Subject: Signing robot for our sign-language courses

Hello,

We run evening sign-language courses and a robotics club in the same college workshop. We need a robot that signs in front of a class: a headless torso on a stand, with two arms and five-finger hands, 32 driven axes in all. It should replay stored signs. It should also follow the hands of a signer who wears two wireless data gloves, which belong to the order. We and our partner colleges would take five sets a year.

Learners must recognise the signs, so human proportions matter. We want a reach of at least 550 mm from the shoulder and hands 170 to 220 mm long. The elbow should bend at least 100° and the palm should turn through 180°. Each finger should bend at its root and at its middle separately, and the thumb should reach across the palm to the fingertips. A fist should close within half a second and a palm turn over within two seconds. The hands carry nothing heavier than a 50 g card, but an arm must be able to hold it straight out while the teacher talks.

The shoulders should stand about a metre above the floor, with at least 80 mm of height adjustment and no tools needed for it. Please keep the whole set under 15 kg and the foot of the stand within 450 mm across. It must not fall when tilted 10° with both arms forward. It is used indoors, on flat floors, with people close by, so the signer needs a stop within reach that cuts the power to every drive.

We already own 24 V, 480 W supplies and want to use them. Students will build and repair the robots in an ordinary school workshop, so a broken finger or a dead motor has to be replaceable with hand tools. The budget is a club's: keep it cheap for what it does, but not at the price of unreadable hands.

Best regards,
Course and workshop lead

## Design

**1. What the loads are**

The hard case is an arm held level. I estimate 1.17 kg beyond the shoulder, centred about 0.26 m out, plus the card at 0.5 m: 1.17 × 9.81 × 0.26 + 0.05 × 9.81 × 0.5 ≈ 3.2 N m. A level forearm asks about 1.1 N m of the elbow. Fingers need little torque but ten motors a hand, so size decides there.

**2. Sixteen axes a side**

Each arm has shoulder swing, shoulder lift, upper twist, elbow, forearm twist and wrist. Each of the four fingers has a driven knuckle and a driven curl, and the thumb has a swing and a curl. That makes 16 a side. Fingertips and thumb tip follow by tendon at two thirds of the joint before.

Shoulder to wrist is 138 + 88 + 136 + 60 = 422 mm. The hand adds about 196 mm, so the reach is about 618 mm.

**3. Hobby servos, used at a third of stall**

Pulse servos bring gears, sensor and driver in one case that students can swap. I count on a third of stall torque for holding. A 6 V servo of standard size gives about 3 N m at stall, so 1 N m held, which is too little for the shoulder. I take 12 V types, and a 6 V one for the wrist:

- Swing and lift: 10 N m, 3.33 held against 3.2.
- Twists and elbow: 4 N m, 1.33 held against 1.1.
- Wrist: 0.9 N m, 0.3 held against about 0.2 for a level hand.

**4. Bending stays off the servo shafts**

With the arm out sideways, the swing joint sees about 4.3 N m of bending. On the servo's 5.9 mm spline alone that is over 200 MPa, and it would load the servo's small bearings too. So at the swing and both twists a turned aluminium spindle runs in two 6805 bearings, 19 mm between centres: 4.3 / 0.019 ≈ 225 N, small for that bearing. A picked shim under the horn lets the servo's ears just lie on their shelf.

Lift and elbow are forks. One ear is driven by the horn, so the servo's own bearing carries a share of the load there; the other turns on an idler in a 685 bearing. Screws alone would load small spots of plastic, so an aluminium key plate, 36 × 22 × 3, slides into a channel in each ear. At 10 N m its 30 mm straight flanks press the plastic with 6 × 10,000 / (3 × 30²) = 22 MPa; PETG yields at roughly twice that.

**5. Finger motors in the hand**

Motors in the forearm would make a lighter hand, but their tendons would have to pass the forearm twist. A tendon 10 mm off the axis over 60 mm grows by √(60² + 20²) − 60 = 3.2 mm in half a turn. About 7 mm bends a joint 90°, so the fingers would move some 40° by themselves.

Eight 8 mm servos therefore stand in the palm. The thumb's swing servo is also on the palm, and its curl servo sits inside the thumb block. The pulleys pull 0.5 mm braid at a radius of 5 mm, and it passes the joints at 2.75 mm, which gives 0.35 × 2.75 / 5 = 0.19 N m at stall and 64 N mm held. A knuckle that moves freely needs about 45: 12 for the elastic return cord, 8 for the finger's weight and about 25 from the curl's tendon, which passes over its hub.

**6. One arm print for both sides**

The right arm is the left one turned half round; only the hands are mirrored. At ten of each arm piece a year no mould pays, so these pieces are filament prints. They are PETG, which stands servo heat better than PLA. PLA does for the torso's cap and the glove boxes.

**7. A metal T inside a plastic box**

Cemented acrylic could carry the boards but not the arms' bending. A T of 20 × 40 aluminium profile takes both shoulders down to a 6 mm plate on the post. The 3 mm acrylic panels enclose it and carry the circuit boards and the cap; front, back and sides come off by screws. Each swing housing is clamped to the beam by four M5 screws into a steel plate in its foot, so that the pull is spread over about 1,300 mm² of print.

**8. A disc, not a tripod**

With the post raised and both arms forward, I estimate the centre of mass 550 mm up and 55 mm forward. A tripod inside 450 mm has its tipping edge 112 mm from the axis: atan((112 − 55) / 550) = 6°, or about 9° with one leg pointing forward, so it falls. Six feet on a 378 mm circle put the edge at 164 mm: atan((164 − 55) / 550) = 11°. The base is a 400 mm steel disc, 4 mm thick.

The 35 mm post slides in a 52 mm column. A sprung index plunger gives five heights 25 mm apart, and a star knob clamps it.

**9. Power, stop and cables**

With everything stalled, one side takes (2 × 4 + 3 × 1.8) × 12 + (1.5 + 10 × 0.9) × 6 = 224 W. Both sides take 448 W before converter losses, close to the whole supply. Each side has a 15 A fuse, a 12 V, 20 A converter and a 6 V, 12 A one for the hand. A latching stop on a 3 m cord opens a relay for each side.

The servos sit on the twist axes and block the way through the joints, so the harnesses run outside. Each joint's slack hangs between two ties; the lift servo's loop, for example, is 120 mm long where 90 is needed.

**10. Gloves**

Each is a stretch glove with four bend strips, stuck at the root and free to slide under lacing. A printed box holds a radio board and a rechargeable cell.

**Making**

- Base, flange, nut plates: laser-cut steel. Column and post: sawn steel tube. The stand is welded, then painted.
- Torso plate and key plates: laser-cut aluminium, holes drilled in a jig. Horn shims: laser-cut stainless steel.
- Spindles, idlers, post bush, tendon pulleys: turned aluminium. The pulleys are also milled and broached.
- Spine and beam: sawn profile, drilled and tapped.
- Panels and blocks: laser-cut acrylic, so all panels are flat.
- Arm and hand pieces: PETG prints. Bearing seats are bored and pin holes drilled afterwards, because a print is not round enough.
- Circuit boards: FR4.
- Bought: 32 servos, 16 bearings, converters, stop station, gloves, strips, pins and screws.

**Assembly**

1. Weld and coat the stand; fit bush, post, plunger and knob.
2. Join plate, floor, spine, converters and beam.
3. Press bearings and spindles into the swing housings, fit their servos and bolt the housings to the beam.
4. Fit the sides, then the front with its three boards.
5. Build each arm from the neck outward. Pin the fingers to their knuckle blocks on the bench.
6. Slide each arm onto its swing spindle and draw up two clamp bolts.
7. Pass the left hand's harness through the back panel's grommet, plug in and tie all harnesses, then fit cap and back.

For service, a finger comes off by one screw, but its tendons must be tied again.

**Check against the brief**

- 32 driven axes: met. Replaying stored signs: to be tested with the software.
- Reach 550 mm: met, about 618. Hand 170 to 220 mm: met, about 196.
- Human proportions: partly met. The upper arm is 226 mm and the forearm 196; a person with a hand this long has about 330 and 260. Learners must try reading the signs before release; if they can't, the arm needs longer links and stronger servos.
- Elbow 100°: met, 120. Palm turn 180°: met, 210.
- Separate finger joints: met, 0 to 90° each.
- Thumb across the palm: partly met. It swings 135° and its tip passes the palm's middle by about 30 mm, but it stands 45° off the palm and cannot lie flat. Contact with all fingertips is to be tested. Question to the buyer: do the course's signs need it flat? If so, it needs a new thumb joint before release.
- Fist in 0.5 s: 0.28 s for the fingers and 0.45 s for the thumb's swing by rated speed, if they move together. Palm turn in 2 s: 1.5 s. Both to be timed.
- Holding a card at arm's length: to be tested. 3.2 against 3.33 N m is less margin than the error of my mass estimate. The arm must first be weighed; any joint that then needs more than a third of stall gets a stronger servo.
- Shoulder height: met, 950 to 1,050 mm, without tools.
- 15 kg: met, about 12 by estimate. Foot of the stand 450 mm: met, 400.
- 10° tilt: 11° by estimate, to be tested.
- 24 V, 480 W supply: met in normal motion, at a third of stall current: 448 / 3 ≈ 150 W before losses. With every servo stalled, the load plus converter losses may exceed it, so the software must limit how many push at once.
- Stop: met, it cuts all servo power. There are no brakes, so the arms then swing down. A suppressor diode on each servo board takes what their motors feed back. Before release, a rest contact on each side's relay must put a resistor across the 12 V rail, so that the falling arm is braked by its own motors. The resistor is to be sized, and the stop tried with both arms raised.
- People close by: not shown. The swing alone carries the fingertips at about 1 m/s, and the joints can pinch. A risk assessment must set speed limits and a distance for the class.
- Following the gloves: partly missed. They read one bend value for each of four fingers, not the thumb, the hand's attitude or the arm's position. Before release, each glove needs strips for both driven joints of every finger and of the thumb, and motion sensors on hand, forearm and upper arm, with one more on the signer's chest to measure the arms from. That takes a new glove board, adds cost and is to be tried on a signer. The model doesn't show any of the changes named in this list yet: it still has the four-strip gloves without motion sensors, no braking resistors for the stop, and the present thumb joint.
- Building by students: partly met. Printing, drilling and assembly suit a school workshop; laser cutting and broaching don't. Question to the buyer: can the college weld and turn? The other pieces must be ordered finished.
- Repair with hand tools: met, as screws hold every servo and finger, though re-tying tendons takes patience.
- Cost: not costed. The 32 servos will dominate it; the parts list is to be priced before release.

design.py (build123d, millimetres) builds the pieces and their assembly, and ends with product, the parts list, where each made piece names the folder of its shop programs. Part 1 of 4:

FILE: design.py
"""Sign-language robot: a box torso on a post, two printed arms with five-finger hands (32 servo axes), and two data gloves."""

import functools
import math
from bisect import bisect
from collections import defaultdict, namedtuple
from itertools import accumulate

from build123d import *


# ---- Stand
SHOULDER_Z = 950  # shoulder axis above the floor
BASE_D, BASE_T = 400, 4  # stands at 10 degrees with the post raised and both arms forward
BASE_CHAMFER = 0.5  # on both edges of its rim
FOOT_D, FOOT_H, FOOT_CIRCLE, FEET = 20, 3, 378, 6
COLUMN_D, COLUMN_WALL = 52, 1.5
POST_D, POST_WALL, POST_L = 35, 2, 280  # 35 mm loudspeaker-stand tube
POST_STEP = 536  # from the shoulder axis down to the bush's top
BUSH_L, BUSH_RIM, BUSH_D, BUSH_BORE = 76, 6, 48.7, 35.3  # only its rim shows
# The post hangs on an index plunger and is clamped by a star knob; a key screw in its slot keeps it from turning and ends its travel
PLUNGER_DOWN, KEY_DOWN, KNOB_DOWN = 18, 40, 60  # from the bush's top
PLUNGER_D, PLUNGER_PIN, PLUNGER_TRAVEL, PLUNGER_THREAD, PLUNGER_HEX = 10, 5, 5, 17, 6  # M10 x 1
KEY_SCREW, KEY_L, KEY_DOG, KEY_DOG_L, KEY_SLOT = 6, 12, 4, 3.25, 4.5  # ISO 4028
KNOB_STUD, KNOB_L = 6, 30
KNOB_D, KNOB_H, KNOB_HUB, KNOB_HUB_H, KNOB_BORE = 32, 21, 12, 10, 12  # DIN 6336, behind the column
HEIGHT_STEP, HEIGHT_HOLES, HEIGHT_HOLE = 25, 5, 5.2  # upward from the height drawn
FLANGE_D, FLANGE_T, FLANGE_CIRCLE, FLANGE_SCREW = 76, 5, 60, 5
WELD_PLAY = 0.3  # tube in its laser-cut hole
PLATE_W, PLATE_DEPTH, PLATE_T, PLATE_R = 174, 100, 6, 8
FLOOR_SCREWS = (150, 76)
CLEAR = {2: 2.3, 2.2: 2.6, 3: 3.4, 4: 4.5, 5: 5.5, 6: 6.6, 10: 11}  # clearance holes
PRESS, SEAT_FIT = 0.05, 0.005  # interference: a bearing in its bored seat, and on its shaft
PILOT = {1.7: 1.45, 2.2: 1.9, 3.5: 3}  # for thread-forming screws in the prints

# ---- Torso, with z from the shoulder axis
TORSO_W, TORSO_H, PANEL_T = 280, 445, 3
TORSO_DEPTH = 136
INNER_W, INNER_DEPTH = TORSO_W - 2 * PANEL_T, TORSO_DEPTH - 2 * PANEL_T
TAB_W, TAB_PITCH, TAB_ROOM = 24, 70, 0.6  # floor tabs in the sides' notches; they locate nothing, as floor and sides are screwed to the frame
TAB_PLAY = 0.2  # of a tenon or peg that is glued in
NECK_HOLE = 47
CAP_WALL, CAP_RIB, CAP_BAND, CAP_LINE = 2.4, 7, 7, 0.5
CAP_PEG, CAP_PEG_CIRCLE = 3, 126.6
BLOCK, BLOCK_L, BLOCK_TENON = 10, 16, 8  # corner blocks, each with a tenon in a notch of the side
FRONT_BLOCK_L, FRONT_SCREW_DOWN = 24, 12
BLOCK_X = INNER_W / 2 - BLOCK / 2
BLOCK_ROWS, CAP_SCREW_Y, CAP_SEAT = (-20, -222, -424), 30, 4
PROFILE_W, PROFILE_H, PROFILE_PITCH, PROFILE_CORE, PROFILE_TAP = 40, 20, 20, 4.2, 18  # 20 x 40 profile, slot 6
SLOT_HALF = [(3.1, 0), (3.1, 1.8), (5.5, 1.8), (5.5, 3.4), (2.8, 6.1)]  # across, deep
PROFILE_VOID = [(2.6, 8.2), (2.6, 6), (6.1, 2.6)]  # one quarter of the middle cell
BEAM_TOP = -44
SPINE_L = TORSO_H + BEAM_TOP - PROFILE_H
GROMMET_HOLE, SIDE_GROMMET, BACK_GROMMET = 20, (30, -75), (72, -76)  # (y, z) and (x, z)
HARNESS_D = 10
CLIP_W, CLIP_T, CLIP_LINER, CLIP_BEND, CLIP_GAP, CLIP_SCREW, CLIP_END = 12, 0.8, 1.5, 1.5, 0.2, 13, 19  # P-clips under the beam
CLIP_AXIS = HARNESS_D / 2 + CLIP_LINER + CLIP_T
GLAND_AT, GLAND_HOLE, INLET_AT, INLET_HOLE = (0, -335), 12.3, (-70, -400), 20.2  # on the back
STOP_AT, STOP_BOX, STOP_BOX_H, STOP_ENTRY = (-330, -130), 68, 53, 13.5  # a station on a cord of 3 m, which the signer keeps outside the arms' reach
GLAND_D, GLAND_THREAD, GLAND_H, STOP_CORD = 12, 8, 22, 6
VENT_L, VENT_W, VENT_PITCH, VENTS, VENT_ROWS = 50, 5, 12, 9, (-55, -385)
INLET_PINS, INLET_CIRCLE = 13.5, 11  # behind the panel
Module = namedtuple("Module", "side height pitch z")  # converters, one on each side of the spine
CONVERTERS, CONVERTER_FOOT = {"Converter": Module(74, 30, 88, -190), "Hand converter": Module(46, 22, 60, -295)}, 3

# ---- Boards; the twelve screws in the front panel carry them
BOARD_T, BOARD_CORNER, STANDOFF, BOARD_HOLE, GLOVE_HOLE = 1.6, 2, 10, 3.2, 2.7
SERVO_BOARD, SERVO_BOARD_AT = (56, 154), (69, -111)
SERVO_BOARD_HOLES = [(-21, -71), (21, -30), (21, 30), (-21, 71)]
SERVO_PLUGS = {"power": (0, 34), "signals": (-4, -27), "logic": (-4, -37), "harness": (0, 2)}  # all clear of the beam, either way up
OUTPUT_X, OUTPUT_Y, HARNESS_UP, PLUG_H = 22.5, (17, 2, -13), 30, 30
OUTPUTS = [(i * OUTPUT_X, y) for y in OUTPUT_Y for i in (-1, 1)]  # swing, lift, upper twist, elbow, forearm twist, hand converter
CONTROL_BOARD, CONTROL_BOARD_Z, CONTROL_PITCH = 108, -296, 96
CONTROL_PLUGS = {"inlet": (0, -41), "stop": (30, 22), "out": (45, -5), "logic": (30, 45)}  # the inlet's socket faces down; out and logic on both sides
HAND_BOARD, HAND_BOARD_Z, HAND_SCREW_X, HAND_SPACER = (45, 44), -50, 19, (2.7, 5, 3)  # on the back of each palm
HAND_PLUGS = [((k - 2.5) * 6, -16) for k in range(6)] + [((k - 2) * 6, 16) for k in range(5)]  # the wrist, then fingers and thumb
HAND_COVER, HAND_COVER_TOP, HAND_WALL, HAND_ROOF, HAND_WINDOW = (48, 54, 18), -20, 1.2, 2, (29, 14)  # the roof clears the servos' plugs and the bends of their leads
COVER_FEET, COVER_FOOT, COVER_FOOT_T = [(-16.5, -33.5), (16.5, -33.5), (0, 27.5)], (10, 3), 2.4  # screwed to the palm, apart from the board; wide, and past the screw
# Behind its plug, which stands 17.6 above the board, the harness is tied twice into the saddle of a post on the cover; the latch is on the other side
SADDLE_Y, SADDLE_BUNDLE, SADDLE_TIES, SADDLE_TOP, SADDLE_RIB = 3, 15, (29, 36), 40, 4
SADDLE_AXIS = SADDLE_Y + (SADDLE_BUNDLE - HARNESS_D) / 2

# ---- Servos: ears' underside on z = 0, output along +z, long end toward -x
Servo = namedtuple("Servo", "length width ears ear_t pitch row hole up down axis boss boss_h spline")
STANDARD = Servo(40.4, 20, 54.5, 2.5, 49.5, 10, 4.4, 10, 26.7, 10.1, 13, 1.6, 5.9)
SLIM = Servo(23.5, 8, 30.5, 1.2, 27.2, 0, 1.8, 4.8, 12, 4.5, 0, 0, 4)
TALL = SLIM._replace(down=19.2)
SERVO_PLAY, TWIST_PLAY = 0.3, 0.5  # a twist servo has room to be centred by its spindle
LEAD_GROOVE, LEAD_ROOM, PLUG_WINDOW = 6, 3.8, (13, 11)  # the way of a lift or elbow servo's lead (wide, deep), and of its plug
HEAD_ROOM = 7.5  # over each of their ear screws, for its head and the driver
EAR_PILOT_L = 8  # each of those screws goes in 7; in the neck a floor of 1.5 stays under it
HORN_D, HORN_T, HORN_CIRCLE, HORN_FACE = 20, 2.5, 14, 17  # 25-tooth disc horn, four M3
SPLINE_FOOT, SPLINE_TOP, SPLINE_TEETH, SPLINE_ROOT, SPLINE_PLAY = 5.2, 7.8, 15, 3.5, 0.04  # slim servos
LEVER_HUB, LEVER_L, LEVER_W, LEVER_T, LEVER_TOP = 6.4, 16, 4, 1.5, 8.7  # the single-arm horn of the thumb's swing servo
MINI_L, MINI_W, MINI_H, MINI_AXIS = 34, 16, 30, 8  # double-shaft wrist servo, axis along x
MINI_DISC, MINI_CIRCLE, MINI_SPAN, MINI_HOLES = 16, 11, 37, (10, 22)  # its idle disc floats 0.5 on its stub

# ---- Arm
ARM_X = 194
UPPER_SEAM, ELBOW_DOWN, FOREARM_SEAM, WRIST_DOWN = 138, 88, 136, 60  # each from the axis or seam before it
# Turning joints (swing and both twists): z from the middle of the seam toward the servo
SEAM = 3
BEARING, BEARING_RINGS, RING_GAP = (25, 37, 7), (28.8, 32.8), 0.4  # 6805; the inner ring's outside, the outer ring's inside
BEARING_AT, HORN_AT = (5, 24), 36
EARS_AT = HORN_AT + HORN_FACE
SHELF = EARS_AT - STANDARD.ear_t
SERVO_LIFT = 15  # a twist servo goes in this much higher, and is then lowered
SHOULDER_BORE = 33.4
SPINDLE_NOSE, NOSE_RAMP = 24.9, 0.5  # the bearings slide over the nose and its cross holes
SPINDLE_END, SPINDLE_BORE, SPINDLE_HEAD, SPINDLE_WALL, HORN_PILOT, PILOT_LEAD = -25, 20, 28.5, 3, 1.5, 0.5
SHIM_T = 0.5  # under the horn; picked from 0.1 to 0.9 so that the servo's ears just lie on their shelf
RECESS_AT = HORN_AT - SHIM_T
SPINDLE_SEAT = RECESS_AT - SPINDLE_WALL
HORN_RECESS, HORN_SCREW_HOLE = HORN_D + 0.1, 3.2
CROSS_AT, CROSS_HOLE, CROSS_SEAT, SOCKET_D = (-12, -21), 3.1, 15.2, SPINDLE_NOSE + 0.2
CLAMP_D, CLAMP_SEAT, CLAMP_SLIT = SPINDLE_NOSE + 0.1, 17, 1  # the neck's socket is slit, and its bolts draw it onto the spindle
RETAINER, RETAINER_R, RETAINER_CIRCLE, RETAINER_SEAT = 47, 16, 44.4, 1.6
SWING_SEAM = 66  # inboard of the lift axis
SWING_HALF, SWING_TOP, SWING_BOLTS = 25, 40, (15, 40)
# The housing's foot is clamped between the beam and a tapped steel plate in its pocket: four M5 at 2 N m press it with 7 MPa
NUT_PLATE, NUT_PLATE_R, NUT_PLAY, NUT_POCKET, SWING_FOOT = (35, 40, 5), 3, 0.25, 9.5, 11
NUT_HOLES = (PROFILE_PITCH, SWING_BOLTS[1] - SWING_BOLTS[0])
# Forked joints (lift and elbow): z along the axis toward the horn
FORK_GAP, CHEEK, EAR_SEAT, EAR_CIRCLE = 53, 24.5, 5.5, 16
KEY_PLATE, KEY_PLATE_R, KEY_HOLE, KEY_PLAY, KEY_RAMP = (36, 22, 3), 3, 5.5, 0.1, 0.6  # on horn and idler; it slides into a channel in the fork's ear, and its flanks carry the torque
EAR_SCREWS_AT = FORK_GAP / 2 + KEY_PLATE[2] + EAR_SEAT
IDLER, IDLER_RINGS = (5, 11, 5), (6.9, 9)  # 685
IDLER_T, IDLER_RECESS, IDLER_PROUD = 2.5, HORN_D + 2, 0.5  # the bearing stands proud of the recess, which clears the screws' tips
IDLER_BOSS, IDLER_FLOAT, IDLER_STUB = 0.25, 0.5, IDLER[0] - 0.01  # the stub slides in its bearing (g6), so the fork puts no end load on the servo
FORK_EARS_AT = FORK_GAP / 2 - HORN_FACE
IDLER_AT = -FORK_GAP / 2 + IDLER_T + IDLER_BOSS + IDLER_FLOAT
NECK_R, NECK_ROOT, NECK_CHIN, NECK_BOSS, NECK_WINDOW = 33, -52.5, 39, 40, (-46, -30, 21)
CROTCH = 37
# The lift servo's lead stays inside the neck, clear of the crotch: a tunnel takes it to the upper hollow, and a channel in either cheek on to the window at the root
NECK_TUNNEL, NECK_PORT, NECK_EXIT = ((4, 23.5), (-3, 15)), (-7.5, 18.5), (-43.7, 8.2)  # x and z; the port lets its plug through to the idler's cheek
CHANNEL_W, CHANNEL_FLOOR, CHANNEL_MOUTH = 4.5, 11, (8, 3)  # the mouth ends the pocket's wall square
NECK_TIE, NECK_TIE_D = (-45, 20.6, 9.5), 7.5  # a tie runs round the window's corner in a curved tunnel
TIE_W, TIE_T, TIE_HEAD, TIE_SLOT = 2.5, 1, (5, 4.7, 3.6), (3.2, 1.5)  # cable ties 2.5 x 100, and the slots that take them
LIMB_WALL = 2.6
# Outer bodies as rows of (z, x0, x1, half depth, fullness)
UPPER_ARM = [(0, -35, 37.5, 37, 7), (-12, -33.5, 35.5, 37, 7), (-25, -29, 29.5, 37, 7), (-35, -30.5, 27.5, 36.5, 6.5), (-44, -33, 27.5, 35, 6),
             (-53, -33, 27.5, 31.5, 5), (-63, -32.5, 27.5, 29.5, 4.2), (-90, -31.5, 27.5, 28.5, 3.4), (-115, -29, 27.5, 28, 3), (-136.5, -27.5, 27.5, 27.5, 3)]
UPPER_EAR = 33.5
ELBOW_TOP = [(-1.5, -27, 27, 27, 2.8), (-20, -27, 27, 26.5, 2.9), (-41, -26.5, 26.5, 25, 3.2), (-48, -24.5, 24.5, 24, 3.8), (-68, -24.5, 24.5, 23.5, 5), (-88, -24.5, 24.5, 23.5, 5)]
ELBOW_R, ELBOW_PAD, ELBOW_NOTCH, ELBOW_LEAD = 25, (29, 49, 1.5), (26, 13), -8
ELBOW_TIE_X, ELBOW_TIE_Z, ELBOW_TIE_D = ELBOW_TOP[0][2], {1: -20, -1: -6}, 7.5  # curved tunnels in the outer wall, one for each arm's harness tie
FOREARM = [(0, -37, 37, 25, 3.2), (-11, -36.5, 36.5, 25, 3.2), (-21, -34.5, 34.5, 25.5, 3), (-32, -30, 30, 25.5, 2.8), (-43, -27.5, 27.5, 26, 2.6),
           (-65, -27, 27, 26, 2.6), (-90, -26.5, 26.5, 26, 2.7), (-112, -25.5, 25.5, 25, 2.9), (-131, -24.5, 24.5, 24.5, 3)]
FOREARM_ROOM = [(-20, -13, 13, 19, 2.4), (-44, -14, 14, 19, 2.4), (-64, -24, 24, 23, 2.6), (-85.5, -23.5, 23.5, 23, 2.7)]
FOREARM_EAR, FOREARM_WINDOW, FOREARM_PORT, ELBOW_BEND, ELBOW_SCOOP = 25, 26, (22, 13, -83), 120, 13
CUFF = [(-1.5, -23, 23, 23, 2.6), (-5, -24.5, 24.5, 24.5, 2.6), (-28, -24.5, 24.5, 24, 2.6), (-36, -24, 24, 22, 2.8), (-42, -21.5, 21.5, 17, 3), (-47, -16, 16, 9.5, 3.5)]
CUFF_TONGUE, CUFF_WALL, CUFF_SEAT, CUFF_TIE = 5, 2, 18, (19, 27, 3.6)
CUFF_WAY = (9, 25.5, 31.5)  # the wrist servo's plug goes out here: across, and from and to above the wrist
TIE_MOUNT, TIE_MOUNT_H, TIE_MOUNT_T = 19, 4.3, 1.4
# Self-adhesive tie mounts on the front of each arm: link, x, depth of its flat, z and turn, in the link's own frame
TIE_MOUNTS = {1: [("Upper arm", -6, 36.4, 21, 20), ("Elbow housing", 2, ELBOW_TOP[-1][3] + ELBOW_PAD[2], -71, 0)],
              -1: [("Upper arm", -2, 36.4, 21.5, 0), ("Upper arm", 5, 28.1, -80, 33)]}

# ---- Hand: origin on the wrist axis, thumb toward +x, palm toward -y
PALM_HALF, PALM_WALL = 16, 2  # depth
PALM_TOP, PALM_END, PALM_SIDE, PALM_LEDGE, PALM_CORNER = -9.5, -82, 25, -56.3, 2.5
PALM_EDGE = [(-23.5, PALM_TOP), (-30.5, -45), (-34, PALM_END)]
PALM_THUMB_SIDE = [(43, PALM_END), (40, PALM_LEDGE), (PALM_SIDE, PALM_LEDGE), (PALM_SIDE, PALM_TOP)]
PALM_SCREWS, PALM_BOSS = [(-16, -14.4), (21, -14.4), (-29, -60.5), (-0.5, -60.5), (36.5, -60.5)], 5.4
LUG_T, LUG_R, LUG_LEAD, WRIST_SWEEP, CRADLE = 5, 9.5, 0.7, 12, 0.8  # each lug's cradle locates a disc of the wrist servo
PALM_EXIT, PALM_SILL = (-25.5, 16, 6.5), 5.5  # the slot for the servos' plugs (z, wide, high); the sill takes the knuckles' screws
FINGER_W, FINGER_T, FINGER_R, FINGER_Y, KNUCKLE_Z = 15, 11, 2.5, -6, -89.6
CREASE = 3  # the bevel of a segment's pad at the next joint
TONGUE_W, JOINT_PLAY, GROOVE_W, HUB_R = 6.2, 0.25, 3.2, 2.5
JOINT_GAP = FINGER_T / 2 + JOINT_PLAY
PIN_D, PIN_EYE, FINGER_PIN_L = 2, 2.2, 14
# Each joint is bent by a tendon under its hub and straightened by an elastic cord over it. That tendon comes over the hub of the joint before,
# and crosses inside the segment: the knuckle's from its pulley, the curl's from its pulley over the knuckle, the tip's from a knot over the middle joint.
TENDON_D, CORD_D, LEAD_D = 0.5, 1.2, 1.5  # a lead is three cores of 0.08 mm2
TENDON_OFF, CORD_OFF = HUB_R + TENDON_D / 2, HUB_R + CORD_D / 2
CORD_LANE, TENDON_LANE, LANE_RIB, LANE_RIB_R, LANE_RIB_AT = -0.9, 1.15, (-0.2, 0.7), 3.1, 0.5  # side by side on the back of a hub
CORE_ROOF, CORD_HOLE, CORD_KNOT, TIE_HOLE, KNOT_SEAT = CORD_OFF + 0.8, 2, 3.4, 1.2, (3, 1.5)
FOOT_W, FOOT_AT, SPIGOT_AT, SPIGOT_PLAY = 10, -7.4, -9.2, 0.1  # the knuckle block's foot and spigot, along the finger
HEEL_T, HEEL_END, HEEL_SCREW = 4.5, 19.5, 10.5  # behind the finger
TIP_L, TIP_HOLES, TIP_HOLE, TIE_OFF = 27, (11.5, 19.5), 4, 13
# name: knuckle x, fan angle, first and middle segment, knuckle servo (x, slant, tendon side), curl servo (x, tendon side)
FINGERS = {"index": (38, 11.5, 41, 34, (17, 0, -1), (18.7, 1)), "middle": (16.3, 5, 41, 39, (5.2, 0, -1), (6.9, 1)),
           "ring": (-5.8, -3, 41, 34, (-6.6, 0, 1), (-8.2, 1)), "little": (-28, -13, 37, 34, (-19.6, -9, -1), (-21, -1))}
# Each finger is rolled about its own length, so that the fanned fingers fold side by side and stay 1.5 apart in a fist
FINGER_ROLL = {"index": -7, "middle": -5, "ring": -1, "little": 7}
KNUCKLE_ROW, CURL_ROW = (-3, -40.6), (1.25, -71.7)  # (y of the ears, z of the outputs)
POST_REACH = ((6.7, 2), (2, 2.5))  # the two rows' posts, up and down from their screws
PULLEY_D, PULLEY_R, PULLEY_TOP, PULLEY_GROOVE, GROOVE_Z, KNOT_HOLE = 11.4, 5, 8.3, 1, 6.7, 1
PULLEY_ROOT, KNOT_AT, KNOT_SINK, PULLEY_SCREW = PULLEY_R - TENDON_D / 2, 3.9, 1.6, (2, 4)
# From its stopper knot on the top flange a tendon drops through a countersunk hole into an open bay, and runs onto the drum round either of the bay's shoulders
BAY_W, BAY_SHOULDER, DEAD_WRAP = 2, 1, 200  # the pulley is set on its spline with so many degrees wound on, which take a share of the pull off the knot
SPOT_ANGLE = 118  # in the bay, a drill's point makes the countersink
SPOT_DEPTH = KNOT_SINK / 2 / math.tan(math.radians(SPOT_ANGLE / 2))
THUMB_AXIS = (29.3, -11.5, -38)
# The thumb swings across the palm: its lugs and horn are cranked back, so that they end square to the palm, and its block is bevelled to pass the cover's edge
THUMB_SWING, THUMB_BEVEL, BEVEL_WALL = 135, 6, 1.5
THUMB_CRANK, THUMB_LUG_R = THUMB_SWING - 90, TALL.width / 2
THUMB_JAWS = (11, 14.5)  # square jaws take the horn's arm where it passes the wall aslant, from and to along it
THUMB_X, THUMB_Y, THUMB_HALF, THUMB_R, THUMB_LID = (7, 33.5), (-6, 19.1), 18, 8, 1.6
THUMB_ROOT, THUMB_DROP, THUMB_POSE = (40.5, 11.5, -1), 9, {1: 0, -1: 7}
THUMB_SERVO, THUMB_SCREWS, THUMB_EARS_AT, THUMB_LUGS = (17.5, 8.3, -7.25), [(27, -10), (27, 10)], 6.7, (-15.8, 15.4)
PIVOT_L, PIVOT_SUNK, THUMB_LIFT = 6, 3.6, 2.8  # the pin below the thumb block, which goes in raised and is lowered onto it
PIVOT_FLOOR = 2.2  # under that pin, which is pressed in to the drill's cone
THUMB_LEAD, THUMB_SLOT = (26, 2), (-27.5, 2.4)  # the curl servo's lead is laid into a slot in the lid, the swing servo's into one in the palm's wall
LID_TIE, PALM_TIE, TIE_SPAN = 14, 18, 4.5  # the curl's lead is tied at each end of its loop, at these x, through two slots so far apart
THUMB_LOOP = ([(9, 27, 1), (17, 36, -2)], [(54, 38, -40), (44, 48, -35), (35, 37, -30), (32, 22, -28)])  # on the block and on the palm; 95 long, 65 needed
FINGER_BEND, THUMB_BEND = 90, 80
TIP_RATIO = 2 / 3  # a hub winds up 4.3 mm in 90 degrees, which bends the next joint 60; on the way the tip leads this ratio by under 5 degrees
PULLEY_RATIO, PASSING_RATIO = 0.92, TENDON_OFF / PULLEY_R  # pulley turn a joint turn: 7.3 mm of tendon bend a joint 90 degrees; what the curl pays out over the knuckle

LEAD_LANES = (-14.5, -0.7, 12)  # between the servo posts

# ---- Cables outside: runs of (link, points); a point is (out from the middle, y, z from the shoulder axis), with a direction where it passes a hole
# Between its clip, its ties and its ends a harness hangs free of the links; here each point moves with the nearest link
HAND_Z = HAND_BOARD_Z - UPPER_SEAM - ELBOW_DOWN - FOREARM_SEAM - WRIST_DOWN
SWING_X = [ARM_X - SWING_SEAM - z for z in SWING_BOLTS]
CLIP_Z, CLIP_Y, CLIP_X = BEAM_TOP - PROFILE_H - CLIP_AXIS, PROFILE_PITCH / 2 + CLIP_SCREW, SWING_X[1] - CLIP_SCREW
HAND_Y = PALM_HALF + HAND_SPACER[2]
TO_HAND = (*((ARM_X, HAND_Y + high, HAND_Z - SADDLE_Y, 0, -1, 0) for high in (SADDLE_TOP, SADDLE_TIES[0])), (ARM_X, HAND_Y + BOARD_T + 1, HAND_Z, 0, -1, 0))  # down the post to one latching plug
TO_GROMMET = ("", (78, 0, -102), (88, 19, -82), *((SWING_X[0] + i * 7, CLIP_Y, CLIP_Z, 1, 0, 0) for i in (-1, 1)), (140, *SIDE_GROMMET, 1, 0.2, 0))
# The slack of a joint lies between the two ties round it, in a loop toward the back: behind each upper arm for the shoulder, behind the torso for the left hand's harness,
# behind each elbow for its bend and the forearm twist, and behind each hand for the wrist
HARNESS = {
    1: [(TO_GROMMET, ("upper arm", (162, 46, -92), (168, 58, -158), (191, 62, -188), (214, 58, -158), (215, 48, -98), (234, 30, -82), (257, 14, -104), (252, 8, -147)),
         ("elbow housing", (240, 16, -177), (225, 52, -198)), ("forearm", (208, 72, -236), (202, 34, -275))),
        (("", *((CLIP_X, PROFILE_PITCH / 2 + i * 7, CLIP_Z, 0, 1, 0) for i in (-1, 1)), (BACK_GROMMET[0], 62, BACK_GROMMET[1], 0, 1, 0),
          (BACK_GROMMET[0], 72, BACK_GROMMET[1], 0, 1, 0), (72, 118, -130), (60, 170, -370), (82, 166, -432), (116, 126, -410), (132, 88, -352)),
         ("forearm", (156, 58, -298), (182, 50, -276), (196, 54, -318)), ("cuff", (198, 31, -374), (197, 47, -401)),
         ("palm", (195, 111, -411), (194, 126, -447), (194, 100, -477), *TO_HAND))],
    -1: [(TO_GROMMET, ("upper arm", (170, 53, -74), (197, 108, -63), (222, 108, -26), (234, 51, -12), (243, 5, -32), (244, -1, -80), (236, 8, -135)), ("elbow housing", (233, 25, -170)),
          ("forearm", (231, 72, -196), (231, 92, -238), (231, 62, -280), (232, 0, -306), (221, -29, -335)), ("cuff", (206, -32, -371), (190, -30, -406)),
          ("palm", (173, -28, -428), (158, -4, -444), (163, 42, -432), (179, 84, -415), (190, 107, -438), (195, 93, -468), *TO_HAND))]}
# The lift servo's lead, in the arm's own frame: from the servo to the neck's channels; then, with y toward the robot's back, its service loop
# from the neck's tie to the mount behind the ear (120 long, 90 needed), and its way on to its socket in the harness on the left and on the right arm
LIFT_LEAD_D, ARM_LEAD_D = 3.5, 3
LIFT_LEAD = [(11, 13, 0, 1, 0, 0), (18.5, 13, 3), (21.5, 13, 10.5), (18.5, 12, 18), (11, 9, 21)]
LIFT_LOOP = [("neck", (-43, 46, 2), (-34, 68, 0)), ("upper arm", (-20, 76, 18), (-8, 52, 32))]
LIFT_TAIL = {1: [(194, 52, -2), (199, 78, -16), (215, 72, -31), (240, 40, -33), (251, 20, -52), (251, 17, -76), (252, 16, -92)],
             -1: [(193, 46, -4), (194, 66, -26), (196, 127, -22), (203, 142, -32), (209, 135, -44), (211, 116, -45)]}
# Each other arm servo's lead: its start in the arm's own frame, then its way to its socket in the harness on the left and on the right arm
SERVO_LEADS = [
    (("upper arm", (-11.5, 0, -62, -1, 0, 0), (-21, 4, -55), (-14, 10, -42), (21, 0, -46, 1, 0, 0)),  # out through the servo's window, below the crotch
     [("upper arm", (234, -23, -49), (245, -24, -58), (250, 1, -66), (252, 13, -94))], [("upper arm", (230, -14, -50), (233, -28, -39), (238, -22, -25), (241, 12, -25))]),
    (("elbow housing", (ELBOW_LEAD, 0, -237), (ELBOW_LEAD, 0, -251, 0, 0, -1)), [("forearm", (190, 8, -266), (194, 30, -262), (200, 52, -246), (208, 72, -236))],
     [("forearm", (187, 10, -260), (194, 36, -256), (207, 64, -242), (218, 72, -220), (231, 72, -196))]),  # both leave by the back, which opens as the elbow bends
    (("forearm", (0, -11.5, -286), (0, -12, -276), (4, 8, -272)), [("forearm", (202, 32, -274))], [("forearm", (200, -34, -274), (217, -33, -300), (227, -20, -323))])]
# On the left: the plug of the lift servo's lead, and the taped sleeve on the hand's harness, as diameter and run
SLEEVES = [(8, ("upper arm", (251, 19, -56), (251, 17, -70))), (16, ("forearm", (154, 60, -303), (166, 54, -285)))]
# On the elbow housing, the tie that grips the harness is linked through a second one in the wall's tunnel
ELBOW_TIE_AT = {side: (ARM_X + ELBOW_TIE_X + TIE_W / 2, 0, z - UPPER_SEAM) for side, z in ELBOW_TIE_Z.items()}
# Behind the left cuff, the tie grips the harness above the hand cover's sweep
HARNESS_TIES = {1: [("elbow housing", ELBOW_TIE_AT[1], (229, 7, -166), (241, 16, -171)), ("cuff", (213, 0, -395), (213, 18, -395, 0, 1, 0), (202, 30, -378))],
                -1: [("elbow housing", ELBOW_TIE_AT[-1], (227, 4, -148), (235, 9, -148)), ("cuff", (213, 0, -395), (213, -20, -395, 0, -1, 0), (199, -31, -391))]}

# ---- Gloves: origin at the cuff, fingers toward +y, thumb toward -x
GLOVE_T, GLOVE_AT = 14, [(275, -110), (515, -110)]
GLOVE_BACK = [(-30, 14), (31, 14), (52, 62), (68, 110), (47, 134), (-27, 134), (-42, 74)]
GLOVE_FINGERS = [((-22, 82), (-11, 195)), ((5, 96), (18, 205)), ((33, 90), (51, 195)), ((47, 64), (79, 165))]
GLOVE_THUMB, GLOVE_FINGER_W, GLOVE_CUFF = ((-28, 70), (-46, 140)), 23, (66, 26)
GLOVE_STRAP, GLOVE_STRAP_AT, GLOVE_TAB = (42, 14, 1.5), (6, 11), (22, 8, 0.6)
STRIP_L, STRIP_W, STRIP_T = 108, 6.4, 0.5
LACE_D, LACE_STITCHES, LACE_W = 0.6, 18, STRIP_W + 3  # zigzag stitching, under which a strip slides
BOX_W, BOX_L, BOX_H, BOX_WALL, BOX_R, BOX_LID, BOX_AT = 72, {"radio": 50, "display": 72}, 24, 1.6, 3, 2, {"radio": 24, "display": 4}
BOX_LEADS, BOX_SLOT = 19, 2  # the strips' leads are laid into slots in the wall, and their plugs stay behind it
BOX_POST, GLOVE_BOARD, GLOVE_HOLES, GLOVE_BOARD_Z = 4.3, (56, 45), (50, 39), 7.2
GLOVE_PLUGS = {"strips": [(-16.5, 18.5), (-7.5, 18.5), (1.5, 18.5), (10.5, 18.5)], "cell": (-23.5, -7), "display": (-23.5, 6), "usb": (0, -19.6), "switch": (14, -19.6)}
CELL_AT = Pos(-4, 0, BOX_WALL - GLOVE_BOARD_Z)  # under the board
CELL, DISPLAY, DISPLAY_WINDOW, DISPLAY_AT = (32, 20, 5), (27, 27, 3), (22, 20), (-8, 54)
WAVES, WAVE_AT, SLOTS = (10, 17, 24), (0, 19), [(-8, 25, 8), (11.5, 25, 25), (12, 17, 30)]
LID_HOLE, LID_HOLES = 2, [(-18, 12), (0, 16), (18, 12)]
SIDE_SLOTS = [(61, 4), (20, 13)]  # in the display box's wall: where along it, and how long

HEADS = {"ISO4762": {3: (5.5, 3)}, "ISO7380": {3: (5.7, 1.65), 4: (7.6, 2.2), 5: (9.5, 2.75)}, "ISO10642": {3: (6.72, 1.86), 5: (11.2, 3.1)},
         "ISO7045": {2: (4, 1.6)}, "TAPPING": {1.7: (3.2, 1.4), 2.2: (4.2, 1.8), 3.5: (6.6, 2.9)}}
NUTS = {3: (5.5, 2.4), 5: (8, 4.7), 10: (16, 5), 12: (18, 6)}
WASHERS = {"Clip washer": (5.3, 10, 1), "Slot washer": (5.3, 15, 1), "Side washer": (5.3, 10, 1), "Clamp washer": (3.2, 7, 0.5)}

CUT = Mode.SUBTRACT
STAND = (Align.CENTER, Align.CENTER, Align.MIN)
X, Y, Z = Vector(1, 0, 0), Vector(0, 1, 0), Vector(0, 0, 1)


# ---------------------------------------------------------------- Frames and features

def frame(origin, z, x):
    return Location(Plane(origin, x_dir=x, z_dir=z))


def point(place, x=0, y=0, z=0):
    return (place * Pos(x, y, z)).position


def way(place, x=0, y=0, z=0):
    return (point(place, x, y, z) - place.position).normalized()


def slab(xs, ys, zs, mode=Mode.ADD):
    """A block between limits."""
    with Locations((min(xs), min(ys), min(zs))):
        Box(*(max(v) - min(v) for v in (xs, ys, zs)), align=Align.MIN, mode=mode)


def drum(d, z0, z1, mode=Mode.ADD):
    """A round boss or hole along z, at the places in force."""
    with Locations((0, 0, min(z0, z1))):
        Cylinder(d / 2, abs(z1 - z0), align=STAND, mode=mode)


def lead_in(d, z, into, size=0.5):
    """The chamfer at the mouth of a bore that runs from z toward into (1 or -1)."""
    with Locations(Location((0, 0, z), (0 if into > 0 else 180, 0, 0))):
        Cone(d / 2 + size, d / 2, size, align=STAND, mode=CUT)


def turned(outline):
    """A solid of revolution about z from (radius, z) points."""
    with BuildPart() as piece:
        with BuildSketch(Plane.XZ):
            Polygon(*outline, align=None)
        revolve(axis=Axis.Z)
    return piece.part


def ring(bore, outside, length):
    return turned([(bore / 2, 0), (outside / 2, 0), (outside / 2, length), (bore / 2, length)])


def on_circle(d, count=4, start=45):
    return [(d / 2 * math.cos(a := math.radians(start + 360 * k / count)), d / 2 * math.sin(a)) for k in range(count)]


def on_grid(w, h):
    return [(i * w / 2, j * h / 2) for i in (-1, 1) for j in (-1, 1)]


def section(z, x0, x1, half, n):
    """A limb's outline at z. n: 2 an ellipse, 3 full, 7 nearly square."""
    fine = [Vector((x0 + x1) / 2 + (x1 - x0) / 2 * math.copysign(abs(math.cos(t)) ** (2 / n), math.cos(t)), half * math.copysign(abs(math.sin(t)) ** (2 / n), math.sin(t)), z)
            for t in (k * math.pi / 400 for k in range(801))]
    run = [0, *accumulate((b - a).length for a, b in zip(fine, fine[1:]))]
    spots = [(bisect(run, s := run[-1] * k / 32) - 1, s) for k in range(32)]
    points = [fine[i] + (fine[i + 1] - fine[i]) * ((s - run[i]) / (run[i + 1] - run[i])) for i, s in spots]
    return Wire([Edge.make_spline(points, periodic=True, parameters=list(range(33)))])


def barrel(row, height, edge):
    """Rows that close a limb above (height > 0) or below row, round about the axis x or y that lies in it; edge is (axis, rounding)."""
    z, x0, x1, half, n = row
    rows = []
    for f in (0.97, 0.9, 0.8, 0.65, 0.5, 0.35, 0.22):
        back = edge[1] * (1 - f) ** 1.5
        sizes = (x0 * f, x1 * f, half - back) if edge[0] == "y" else (x0 + back, x1 - back, half * f)
        rows.append((z + height * (1 - f ** 2.2) ** (1 / 2.2), *sizes, n))
    return rows[::-1] if height > 0 else rows


def flowing(rows, count=24):
    """A smooth solid through rows, lofted through sections at even steps on curves that never overshoot them."""
    steps = [math.hypot(b[0] - a[0], max(abs(v - u) for u, v in zip(a[1:4], b[1:4]))) for a, b in zip(rows, rows[1:])]
    rates = [[(v - u) / h for u, v in zip(a, b)] for a, b, h in zip(rows, rows[1:], steps)]
    slopes = [rates[0], *([2 * p * q / (p + q) if p * q > 0 else 0 for p, q in zip(a, b)] for a, b in zip(rates, rates[1:])), rates[-1]]
    sections = []
    for i in range(count):
        s, k = i * sum(steps) / (count - 1), 0
        while k < len(steps) - 1 and s > steps[k]:
            s, k = s - steps[k], k + 1
        t, h = s / steps[k], steps[k]
        sections.append(section(*((1 + 2 * t) * (1 - t) ** 2 * a + t * (1 - t) ** 2 * h * p + t * t * (3 - 2 * t) * b + t * t * (t - 1) * h * q
                                  for a, b, p, q in zip(rows[k], rows[k + 1], slopes[k], slopes[k + 1]))))
    return Solid.make_loft(sections)


def inside(rows, wall=LIMB_WALL):
    return [(z, x0 + wall, x1 - wall, half - wall, n) for z, x0, x1, half, n in rows]


def other_hand(part):
    with BuildPart() as piece:
        add(part.mirror(Plane.YZ))
    return piece.part


def mirrored(place, side):
    """The place of a piece that is symmetric about its own xz plane, in the hand or glove on that side."""
    flip = lambda v: Vector(side * v.X, v.Y, v.Z)
    return frame(flip(place.position), flip(way(place, z=1)), flip(way(place, x=1)))


# Joints in the links that carry them
NUT_PLATE_AT = frame((BEAM_TOP + SWING_FOOT, 0, sum(SWING_BOLTS) / 2), X, Y)
NECK_SWING = frame((-SWING_SEAM, 0, 0), -X, Z)
NECK_SOCKET = NECK_SWING * Rot(0, 0, 90)
NECK_FORK = frame((0, 0, 0), -Y, X)
UPPER_FORK = frame((0, 0, 0), -Y, -Z)
UPPER_TWIST = Pos(0, 0, -UPPER_SEAM)
ELBOW_FORK = frame((0, 0, -ELBOW_DOWN), X, -Z)
FOREARM_FORK = frame((0, 0, 0), X, -Z)
FOREARM_TWIST = Location((0, 0, -FOREARM_SEAM), (0, 0, 90))
TWIST_SERVO = frame((0, 0, EARS_AT), -Z, -X)
FORK_SERVO = Pos(0, 0, FORK_EARS_AT)
THUMB_SWING_SERVO = frame((0, 0, THUMB_EARS_AT), Z, -Y)
THUMB_CURL_SERVO = frame(THUMB_SERVO, Y, -Z)
THUMB_JOINT = Location(THUMB_ROOT, (0, THUMB_DROP, 0))
HAND_BOARD_AT = frame((0, PALM_HALF + HAND_SPACER[2], HAND_BOARD_Z), Y, X)
HAND_SCREWS = [(-HAND_SCREW_X, 0), (HAND_SCREW_X, 0)]


def knuckle(finger):
    """x runs out along the finger, z toward its back."""
    x, fan = FINGERS[finger][:2]
    return frame((x, FINGER_Y, KNUCKLE_Z), Y, (-Z).rotate(Axis.Y, -fan)) * Rot(FINGER_ROLL[finger], 0, 0)


def finger_servos(finger):
    (x, slant, _), (curl_x, _) = FINGERS[finger][4:]
    return frame((x, *KNUCKLE_ROW), -Y, (-Z).rotate(Axis.Y, -slant)), frame((curl_x, *CURL_ROW), -Y, -Z)


def ear_holes(servo):
    middle = servo.axis - servo.length / 2
    return [(middle + i * servo.pitch / 2, y) for i in (-1, 1) for y in sorted({-servo.row / 2, servo.row / 2})]


def case_room(servo, z0, z1, ears=False, play=SERVO_PLAY):
    """Cuts the pocket for a servo's case, or for its case and ears, in the servo's frame."""
    half = (servo.ears if ears else servo.length) / 2 + play
    middle = servo.axis - servo.length / 2
    slab((middle - half, middle + half), (-servo.width / 2 - play, servo.width / 2 + play), (z0, z1), CUT)


# ---------------------------------------------------------------- Stand

COLUMN_L = SHOULDER_Z - POST_STEP - BUSH_RIM - FOOT_H
POST_TOP = SHOULDER_Z - TORSO_H - PLATE_T
BUSH_TOP_AT = SHOULDER_Z - POST_STEP - POST_TOP + POST_L  # up the post
HEIGHT_AT = [BUSH_TOP_AT - PLUNGER_DOWN - k * HEIGHT_STEP for k in range(HEIGHT_HOLES)]
KEY_SLOT_AT = (BUSH_TOP_AT - KEY_DOWN - (HEIGHT_HOLES - 1) * HEIGHT_STEP, BUSH_TOP_AT - KEY_DOWN)
BUSH_THREADS = [(PLUNGER_DOWN, Y, PLUNGER_D), (KEY_DOWN, X, KEY_SCREW), (KNOB_DOWN, Y, KNOB_STUD)]  # each of pitch 1
CORES = [(0, -PROFILE_PITCH / 2), (0, PROFILE_PITCH / 2)]
BEAM_HOLES = [(x, y) for x in (0, *SWING_X, *(-x for x in SWING_X)) for _, y in CORES]
CONVERTER_AT = {name: [TORSO_H + module.z + i * module.pitch / 2 for i in (-1, 1)] for name, module in CONVERTERS.items()}


def base_disc():
    with BuildPart() as disc:
        with BuildSketch():
            Circle(BASE_D / 2)
            Circle((COLUMN_D + WELD_PLAY) / 2, mode=CUT)
        extrude(amount=BASE_T)
    return disc.part


def make_base():
    with BuildPart() as base:
        add(base_disc())
        chamfer(base.edges().filter_by(GeomType.CIRCLE).group_by(SortBy.RADIUS)[-1], BASE_CHAMFER)
    return base.part


def make_column():
    with BuildPart() as column:
        add(ring(COLUMN_D - 2 * COLUMN_WALL, COLUMN_D, COLUMN_L))
        for down, out, d in BUSH_THREADS:
            with Locations(frame((0, 0, COLUMN_L + BUSH_RIM - down), out, Z)):
                drum(CLEAR[d], 0, COLUMN_D, CUT)
    return column.part


def make_post_bush():
    """Guides the post in the column's mouth; its top is z = 0."""
    bore, body, rim = BUSH_BORE / 2, BUSH_D / 2, COLUMN_D / 2
    with BuildPart() as bush:
        add(turned([(bore, -BUSH_L), (body - 1, -BUSH_L), (body, 1 - BUSH_L), (body, -BUSH_RIM), (rim, -BUSH_RIM), (rim, -3), (rim - 3, 0), (bore + 1, 0), (bore, -1)]))
        for down, out, d in BUSH_THREADS:
            with Locations(frame((0, 0, -down), out, Z)):
                drum(d, 0, COLUMN_D, CUT)
    return bush.part


def make_post():
    with BuildPart() as post:
        add(ring(POST_D - 2 * POST_WALL, POST_D, POST_L))
        with Locations(*[frame((0, 0, z), Y, X) for z in HEIGHT_AT]):
            drum(HEIGHT_HOLE, 0, POST_D, CUT)
        with BuildSketch(Plane.YZ), Locations((0, sum(KEY_SLOT_AT) / 2)):
            SlotCenterToCenter(KEY_SLOT_AT[1] - KEY_SLOT_AT[0], KEY_SLOT, rotation=90)
        extrude(amount=POST_D, mode=CUT)
    return post.part


def make_flange():
    with BuildPart() as flange:
        with BuildSketch():
            Circle(FLANGE_D / 2)
            Circle((POST_D + WELD_PLAY) / 2, mode=CUT)
            with Locations(*on_circle(FLANGE_CIRCLE, start=0)):
                Circle(CLEAR[FLANGE_SCREW] / 2, mode=CUT)
        extrude(amount=FLANGE_T)
    return flange.part


def make_torso_plate():
    with BuildPart() as plate:
        with BuildSketch():
            RectangleRounded(PLATE_W, PLATE_DEPTH, PLATE_R)
        extrude(amount=PLATE_T)
        with Locations(*on_circle(FLANGE_CIRCLE, start=0)):
            Hole(FLANGE_SCREW / 2)  # M5
        with Locations(*on_grid(*FLOOR_SCREWS)):
            Hole(4 / 2)  # M4
        with Locations(*[frame((x, y, 0), -Z, X) for x, y in CORES]):
            CounterSinkHole(CLEAR[5] / 2, HEADS["ISO10642"][5][0] / 2, counter_sink_angle=90)
    return plate.part


# ---------------------------------------------------------------- Torso

def profile_outline():
    """The outline and the middle cell of the 20 x 40 profile, long side along y."""
    slot = [(-u, d) for u, d in SLOT_HALF] + SLOT_HALF[::-1]
    w, h = PROFILE_W / 2, PROFILE_H / 2
    half = [(h - 0.8, -w), (h, 0.8 - w), *((h - d, y + u) for _, y in CORES for u, d in slot), (h, w - 0.8), (h - 0.8, w), *((-u, w - d) for u, d in slot)]
    cell = [(x, -y) for y, x in PROFILE_VOID[::-1]] + [(x, y) for y, x in PROFILE_VOID]
    return half + [(-x, -y) for x, y in half], cell + [(-x, -y) for x, y in cell]


def profile(length):
    outline, cell = profile_outline()
    with BuildPart() as bar:
        with BuildSketch():
            Polygon(*outline, align=None)
            Polygon(*cell, align=None, mode=CUT)
            with Locations(*CORES):
                Circle(PROFILE_CORE / 2, mode=CUT)
        extrude(amount=length)
        with Locations(*CORES):
            drum(5, 0, PROFILE_TAP, CUT)  # M5 in both ends
            drum(5, length - PROFILE_TAP, length, CUT)
    return bar.part


def make_spine():
    with BuildPart() as spine:
        add(profile(SPINE_L))
        with Locations(*[frame((0, 0, z), X, Y) for feet in CONVERTER_AT.values() for z in feet]):
            Hole(CLEAR[5] / 2)
    return spine.part


def make_shoulder_beam():
    with BuildPart() as beam:
        with Locations(frame((-INNER_W / 2, 0, 0), X, -Z)):
            add(profile(INNER_W))
        with Locations(*BEAM_HOLES):
            Hole(CLEAR[5] / 2)
    return beam.part


def board_frames():
    """The two servo boards and the control board, parts toward the back, as seen from the shoulder axis."""
    y = STANDOFF - INNER_DEPTH / 2
    servo = {side: frame((side * SERVO_BOARD_AT[0], y, SERVO_BOARD_AT[1]), Y, X * side) for side in (1, -1)}
    return servo, frame((0, y, CONTROL_BOARD_Z), Y, -X)


def board_screws():
    servo, control = board_frames()
    return [[place * Pos(x, y) for x, y in holes] for place, holes in
            ((servo[1], SERVO_BOARD_HOLES), (servo[-1], SERVO_BOARD_HOLES), (control, on_grid(CONTROL_PITCH, CONTROL_PITCH)))]


def panel(outline):
    with BuildPart() as sheet:
        extrude(outline, amount=PANEL_T)
    return sheet.part


def make_front_panel():
    with BuildSketch() as front:
        Rectangle(TORSO_W, TORSO_H, align=(Align.CENTER, Align.MAX))
        with Locations(*[(p.position.X, p.position.Z) for board in board_screws() for p in board]):
            Circle(CLEAR[3] / 2, mode=CUT)
    return panel(front.sketch)


def make_back_panel():
    with BuildSketch() as back:
        Rectangle(TORSO_W, TORSO_H, align=(Align.CENTER, Align.MAX))
        with Locations(*[(side * BLOCK_X, z) for side in (1, -1) for z in BLOCK_ROWS]):
            Circle(CLEAR[3] / 2, mode=CUT)
        for at, d in ((GLAND_AT, GLAND_HOLE), (INLET_AT, INLET_HOLE), (BACK_GROMMET, GROMMET_HOLE)):
            with Locations(at):
                Circle(d / 2, mode=CUT)
        with Locations(*[(0, z) for z in VENT_ROWS]), GridLocations(VENT_PITCH, 0, VENTS, 1):
            SlotOverall(VENT_L, VENT_W, rotation=90, mode=CUT)
    return panel(back.sketch)


def make_side_panel():
    with BuildSketch() as side:
        Rectangle(INNER_DEPTH, TORSO_H, align=(Align.CENTER, Align.MAX))
        Circle(NECK_HOLE / 2, mode=CUT)
        with Locations(SIDE_GROMMET):
            Circle(GROMMET_HOLE / 2, mode=CUT)
        with Locations(*[(y, BEAM_TOP - PROFILE_H / 2) for _, y in CORES]):
            Circle(CLEAR[5] / 2, mode=CUT)
        with Locations((0, -TORSO_H)), GridLocations(TAB_PITCH, 0, 2, 1):
            Rectangle(TAB_W + TAB_ROOM, 2 * PANEL_T, mode=CUT)
        with Locations(*[(j * INNER_DEPTH / 2, z) for j in (-1, 1) for z in BLOCK_ROWS]):
            Rectangle(2 * BLOCK, BLOCK_TENON + TAB_PLAY, mode=CUT)
        with GridLocations(2 * CAP_SCREW_Y, 0, 2, 1):
            Rectangle(BLOCK_TENON + TAB_PLAY, 2 * BLOCK, mode=CUT)
        with Locations(*[((BLOCK - INNER_DEPTH) / 2, z - FRONT_SCREW_DOWN) for z in BLOCK_ROWS]):
            Circle(CLEAR[3] / 2, mode=CUT)
    return panel(side.sketch)

def make_floor_panel():
    with BuildSketch() as floor:
        Rectangle(INNER_W, INNER_DEPTH)
        with GridLocations(0, TAB_PITCH, 1, 2):
            Rectangle(TORSO_W, TAB_W)
        RectangleRounded(PROFILE_H + 2, PROFILE_W + 2, 1.5, mode=CUT)  # the spine stands on the plate below
        with Locations(*on_grid(*FLOOR_SCREWS)):
            Circle(CLEAR[4] / 2, mode=CUT)
    return panel(floor.sketch)


def tenoned_block(length, offset=0):
    """Its tenon points along x, and lies at y = 0."""
    with BuildPart() as block:
        with BuildSketch():
            with Locations((0, offset)):
                Rectangle(BLOCK, length)
            with Locations(((BLOCK + PANEL_T) / 2, 0)):
                Rectangle(PANEL_T, BLOCK_TENON)
        extrude(amount=BLOCK)
    return block.part


def make_corner_block():
    with BuildPart() as block:
        add(tenoned_block(BLOCK_L))
        Hole(3 / 2)  # M3
    return block.part


def make_front_block():  # cemented to the front and screwed to the side, so that the front comes off with its boards
    with BuildPart() as block:
        add(tenoned_block(FRONT_BLOCK_L, FRONT_SCREW_DOWN / 2))
        with Locations(frame((0, FRONT_SCREW_DOWN, BLOCK / 2), X, Y)):
            Hole(3 / 2)  # M3
    return block.part


def make_cap_half():
    """From the middle seam at x = 0 to its end wall."""
    out, room, end = TORSO_DEPTH / 2, TORSO_DEPTH / 2 - CAP_WALL, INNER_W / 2
    with BuildPart() as cap:
        with BuildSketch():
            Polygon((0, room - CAP_RIB), (CAP_WALL, room - CAP_RIB), (CAP_WALL + CAP_RIB, room), (end, room), (end, NECK_HOLE / 2),
                    (TORSO_W / 2, NECK_HOLE / 2), (TORSO_W / 2, out - 1), (TORSO_W / 2 - 1, out), (0, out), align=None)
            with Locations((TORSO_W / 2 - CAP_BAND, out)):
                Rectangle(2 * CAP_LINE, 2 * CAP_LINE, mode=CUT)
        revolve(axis=Axis.X, revolution_arc=180)
        with BuildSketch(Plane.YZ.offset(end - BLOCK)):
            with GridLocations(2 * CAP_SCREW_Y, 0, 2, 1):
                Rectangle(BLOCK, out, align=(Align.CENTER, Align.MIN))
            Circle(out - 1, mode=Mode.INTERSECT)
        extrude(amount=BLOCK + 1)
        with Locations((BLOCK_X, -CAP_SCREW_Y, out), (BLOCK_X, CAP_SCREW_Y, out)):
            CounterBoreHole(CLEAR[3] / 2, 3.2, out - CAP_SEAT)
        (y, z), *_ = on_circle(CAP_PEG_CIRCLE, start=10)  # each half's peg enters the other's socket
        with Locations(frame((0, y, z), X, Y)):
            drum(CAP_PEG, 0.5 - CAP_PEG, 0)
        with Locations(frame((0, -y, z), X, Y)):
            drum(CAP_PEG + TAB_PLAY, 0, CAP_PEG, CUT)
    return cap.part


def bare_board(w, h, holes, d):
    with BuildPart() as board:
        with BuildSketch():
            RectangleRounded(w, h, BOARD_CORNER)
            with Locations(*holes):
                Circle(d / 2, mode=CUT)
        extrude(amount=BOARD_T)
    return board.part


def make_servo_board():
    return bare_board(*SERVO_BOARD, SERVO_BOARD_HOLES, BOARD_HOLE)


def make_control_board():
    return bare_board(CONTROL_BOARD, CONTROL_BOARD, on_grid(CONTROL_PITCH, CONTROL_PITCH), BOARD_HOLE)


def make_hand_board():
    return bare_board(*HAND_BOARD, HAND_SCREWS, GLOVE_HOLE)


# ---------------------------------------------------------------- Pieces and features that the joints share

def make_spindle():
    shaft, head, bore, top = (BEARING[0] + SEAT_FIT) / 2, SPINDLE_HEAD / 2, SPINDLE_BORE / 2, HORN_AT + HORN_PILOT
    nose, seat, recess = SPINDLE_NOSE / 2, BEARING_AT[1] + BEARING[2], HORN_RECESS / 2
    with BuildPart() as spindle:
        add(turned([(bore, SPINDLE_END), (nose - 0.8, SPINDLE_END), (nose, SPINDLE_END + 0.8), (nose, BEARING_AT[0] - NOSE_RAMP), (shaft, BEARING_AT[0]),
                    (shaft, seat), (head, seat), (head, top), (recess + PILOT_LEAD, top), (recess, top - PILOT_LEAD), (recess, RECESS_AT),
                    (0, RECESS_AT), (0, SPINDLE_SEAT), (bore, SPINDLE_SEAT)]))
        with Locations(*on_circle(HORN_CIRCLE)):
            drum(HORN_SCREW_HOLE, SPINDLE_SEAT, RECESS_AT, CUT)
        with Locations(*[frame((0, 0, z), Y, X) for z in CROSS_AT]):
            Hole(CROSS_HOLE / 2)
    return spindle.part


def make_horn_shim():
    with BuildPart() as shim:
        with BuildSketch():
            Circle((HORN_D - 0.3) / 2)
            with Locations(*on_circle(HORN_CIRCLE)):
                Circle(CLEAR[3] / 2, mode=CUT)
        extrude(amount=SHIM_T)
    return shim.part


def make_key_plate():
    """z = 0 lies on a horn or idler, to which four countersunk screws clamp it; the fork's ear is screwed to its four threads."""
    length, width, t = KEY_PLATE
    with BuildPart() as plate:
        with BuildSketch():
            RectangleRounded(length, width, KEY_PLATE_R)
            Circle(KEY_HOLE / 2, mode=CUT)
        extrude(amount=t)
        with Locations((0, 0, t)):
            with Locations(*on_circle(HORN_CIRCLE)):
                CounterSinkHole(HORN_SCREW_HOLE / 2, HEADS["ISO10642"][3][0] / 2, counter_sink_angle=90)
            with Locations(*on_circle(EAR_CIRCLE, start=0)):
                Hole(3 / 2)  # M3
    return plate.part


def make_bearing_spacer():
    """Between the outer rings."""
    return ring(BEARING_RINGS[1], BEARING[1] - 0.4, BEARING_AT[1] - BEARING_AT[0] - BEARING[2])


def make_thrust_collar():
    """Between the lower inner ring and the turning link; it sets the seam."""
    return ring(SOCKET_D, BEARING_RINGS[0], BEARING_AT[0] + SEAM / 2)


def make_retainer():
    """Closes the bearing bore; z = 0 lies on the outer ring."""
    t = BEARING_AT[0] - SEAM / 2
    with BuildPart() as retainer:
        with BuildSketch():
            RectangleRounded(RETAINER, RETAINER, RETAINER_R)
            Circle(SHOULDER_BORE / 2, mode=CUT)
        extrude(amount=t)
        with Locations((0, 0, t)), Locations(*on_circle(RETAINER_CIRCLE)):
            CounterBoreHole(CLEAR[2.2] / 2, 2.4, t - RETAINER_SEAT)
    return retainer.part


def make_idler():
    """The disc opposite a horn; z = 0 lies on its key plate, and the stub slides in the 685."""
    shoulder, stub = IDLER_T + IDLER_BOSS, IDLER_STUB / 2
    tip = shoulder + IDLER_FLOAT + IDLER[2]
    with BuildPart() as idler:
        add(turned([(0, 0), (HORN_D / 2 - 0.3, 0), (HORN_D / 2, 0.3), (HORN_D / 2, IDLER_T), (IDLER_RINGS[0] / 2, IDLER_T), (IDLER_RINGS[0] / 2, shoulder),
                    (stub, shoulder), (stub, tip - 0.4), (stub - 0.4, tip), (0, tip)]))
        with Locations(*on_circle(HORN_CIRCLE)):
            Hole(3 / 2)  # M3
    return idler.part


def cut_twist_seat(place, headroom):
    """Bearing bore, retainer screws, servo pocket and ear shelf of a turning joint."""
    with Locations(place):
        drum(BEARING[1] - PRESS, 0, BEARING_AT[1] + BEARING[2], CUT)
        lead_in(BEARING[1] - PRESS, BEARING_AT[0], 1)
        drum(SHOULDER_BORE, 0, EARS_AT - STANDARD.up - 0.5, CUT)
        with Locations(*on_circle(RETAINER_CIRCLE)):
            drum(PILOT[2.2], 0, BEARING_AT[0] + 10, CUT)
        with Locations(TWIST_SERVO):
            case_room(STANDARD, 0, STANDARD.up + 1, play=TWIST_PLAY)
            case_room(STANDARD, -headroom, STANDARD.ear_t, ears=True, play=TWIST_PLAY)
            with Locations(*ear_holes(STANDARD)):
                drum(PILOT[3.5], 0, STANDARD.up + 0.5, CUT)


def add_ear_lug(place):
    """Carries the outer ear of a twist servo, which stands out of the limb."""
    tip, root = STANDARD.length / 2 - STANDARD.axis + STANDARD.ears / 2 + 2, BEARING[1] / 2 + 3
    with BuildSketch(Plane(place * Location(Plane.XZ))) as lug:
        Polygon((root, SHELF), (root, SHELF - 22), (tip, SHELF - 6.5), (tip, SHELF), align=None)
    extrude(lug.sketch, amount=STANDARD.width / 2 + 3.5, both=True)


def cut_socket(place, depth=-SPINDLE_END + 0.5, bore=SOCKET_D, seat=CROSS_SEAT, head=6):
    """Takes a spindle's end and its two cross bolts, heads toward -y."""
    with Locations(place):
        drum(bore, 0, -depth, CUT)
        lead_in(bore, -SEAM / 2, -1)
        with Locations(*[frame((0, 0, z), Y, X) for z in CROSS_AT]):
            drum(3.2, -45, 45, CUT)
            drum(head, -45, -seat, CUT)
    with BuildSketch(*[Plane(place * frame((0, seat, z), Y, X)) for z in CROSS_AT]) as nuts:
        RegularPolygon(NUTS[3][0] / 2 + 0.1, 6, major_radius=False)
    extrude(nuts.sketch, amount=30, mode=CUT)


def cut_fork_seat(place, window):
    """The pocket of a lift or elbow servo, and the seat of the idler bearing behind it. The plug goes out through a window (its limits in x and y), and the lead follows down a groove."""
    floor = -STANDARD.down - SERVO_PLAY
    with Locations(place):
        with Locations(FORK_SERVO):
            case_room(STANDARD, floor, 1)
            case_room(STANDARD, 0, HORN_FACE + 5, ears=True)
            with Locations(*ear_holes(STANDARD)):
                drum(PILOT[3.5], -EAR_PILOT_L, 0, CUT)
                drum(HEAD_ROOM, 0, HORN_FACE + 5, CUT)
            with Locations((STANDARD.axis + LEAD_ROOM - LEAD_GROOVE / 2, 0)):
                drum(LEAD_GROOVE, floor, 0, CUT)
            slab(*window, (floor, floor + PLUG_WINDOW[1]), CUT)
        drum(IDLER_RECESS, -FORK_GAP, IDLER_AT + IDLER_PROUD, CUT)
        drum(IDLER[1] - PRESS, IDLER_AT, IDLER_AT + IDLER[2], CUT)
        lead_in(IDLER[1] - PRESS, IDLER_AT + IDLER_PROUD, 1, 0.4)
        drum(IDLER_RINGS[1], IDLER_AT, 0, CUT)
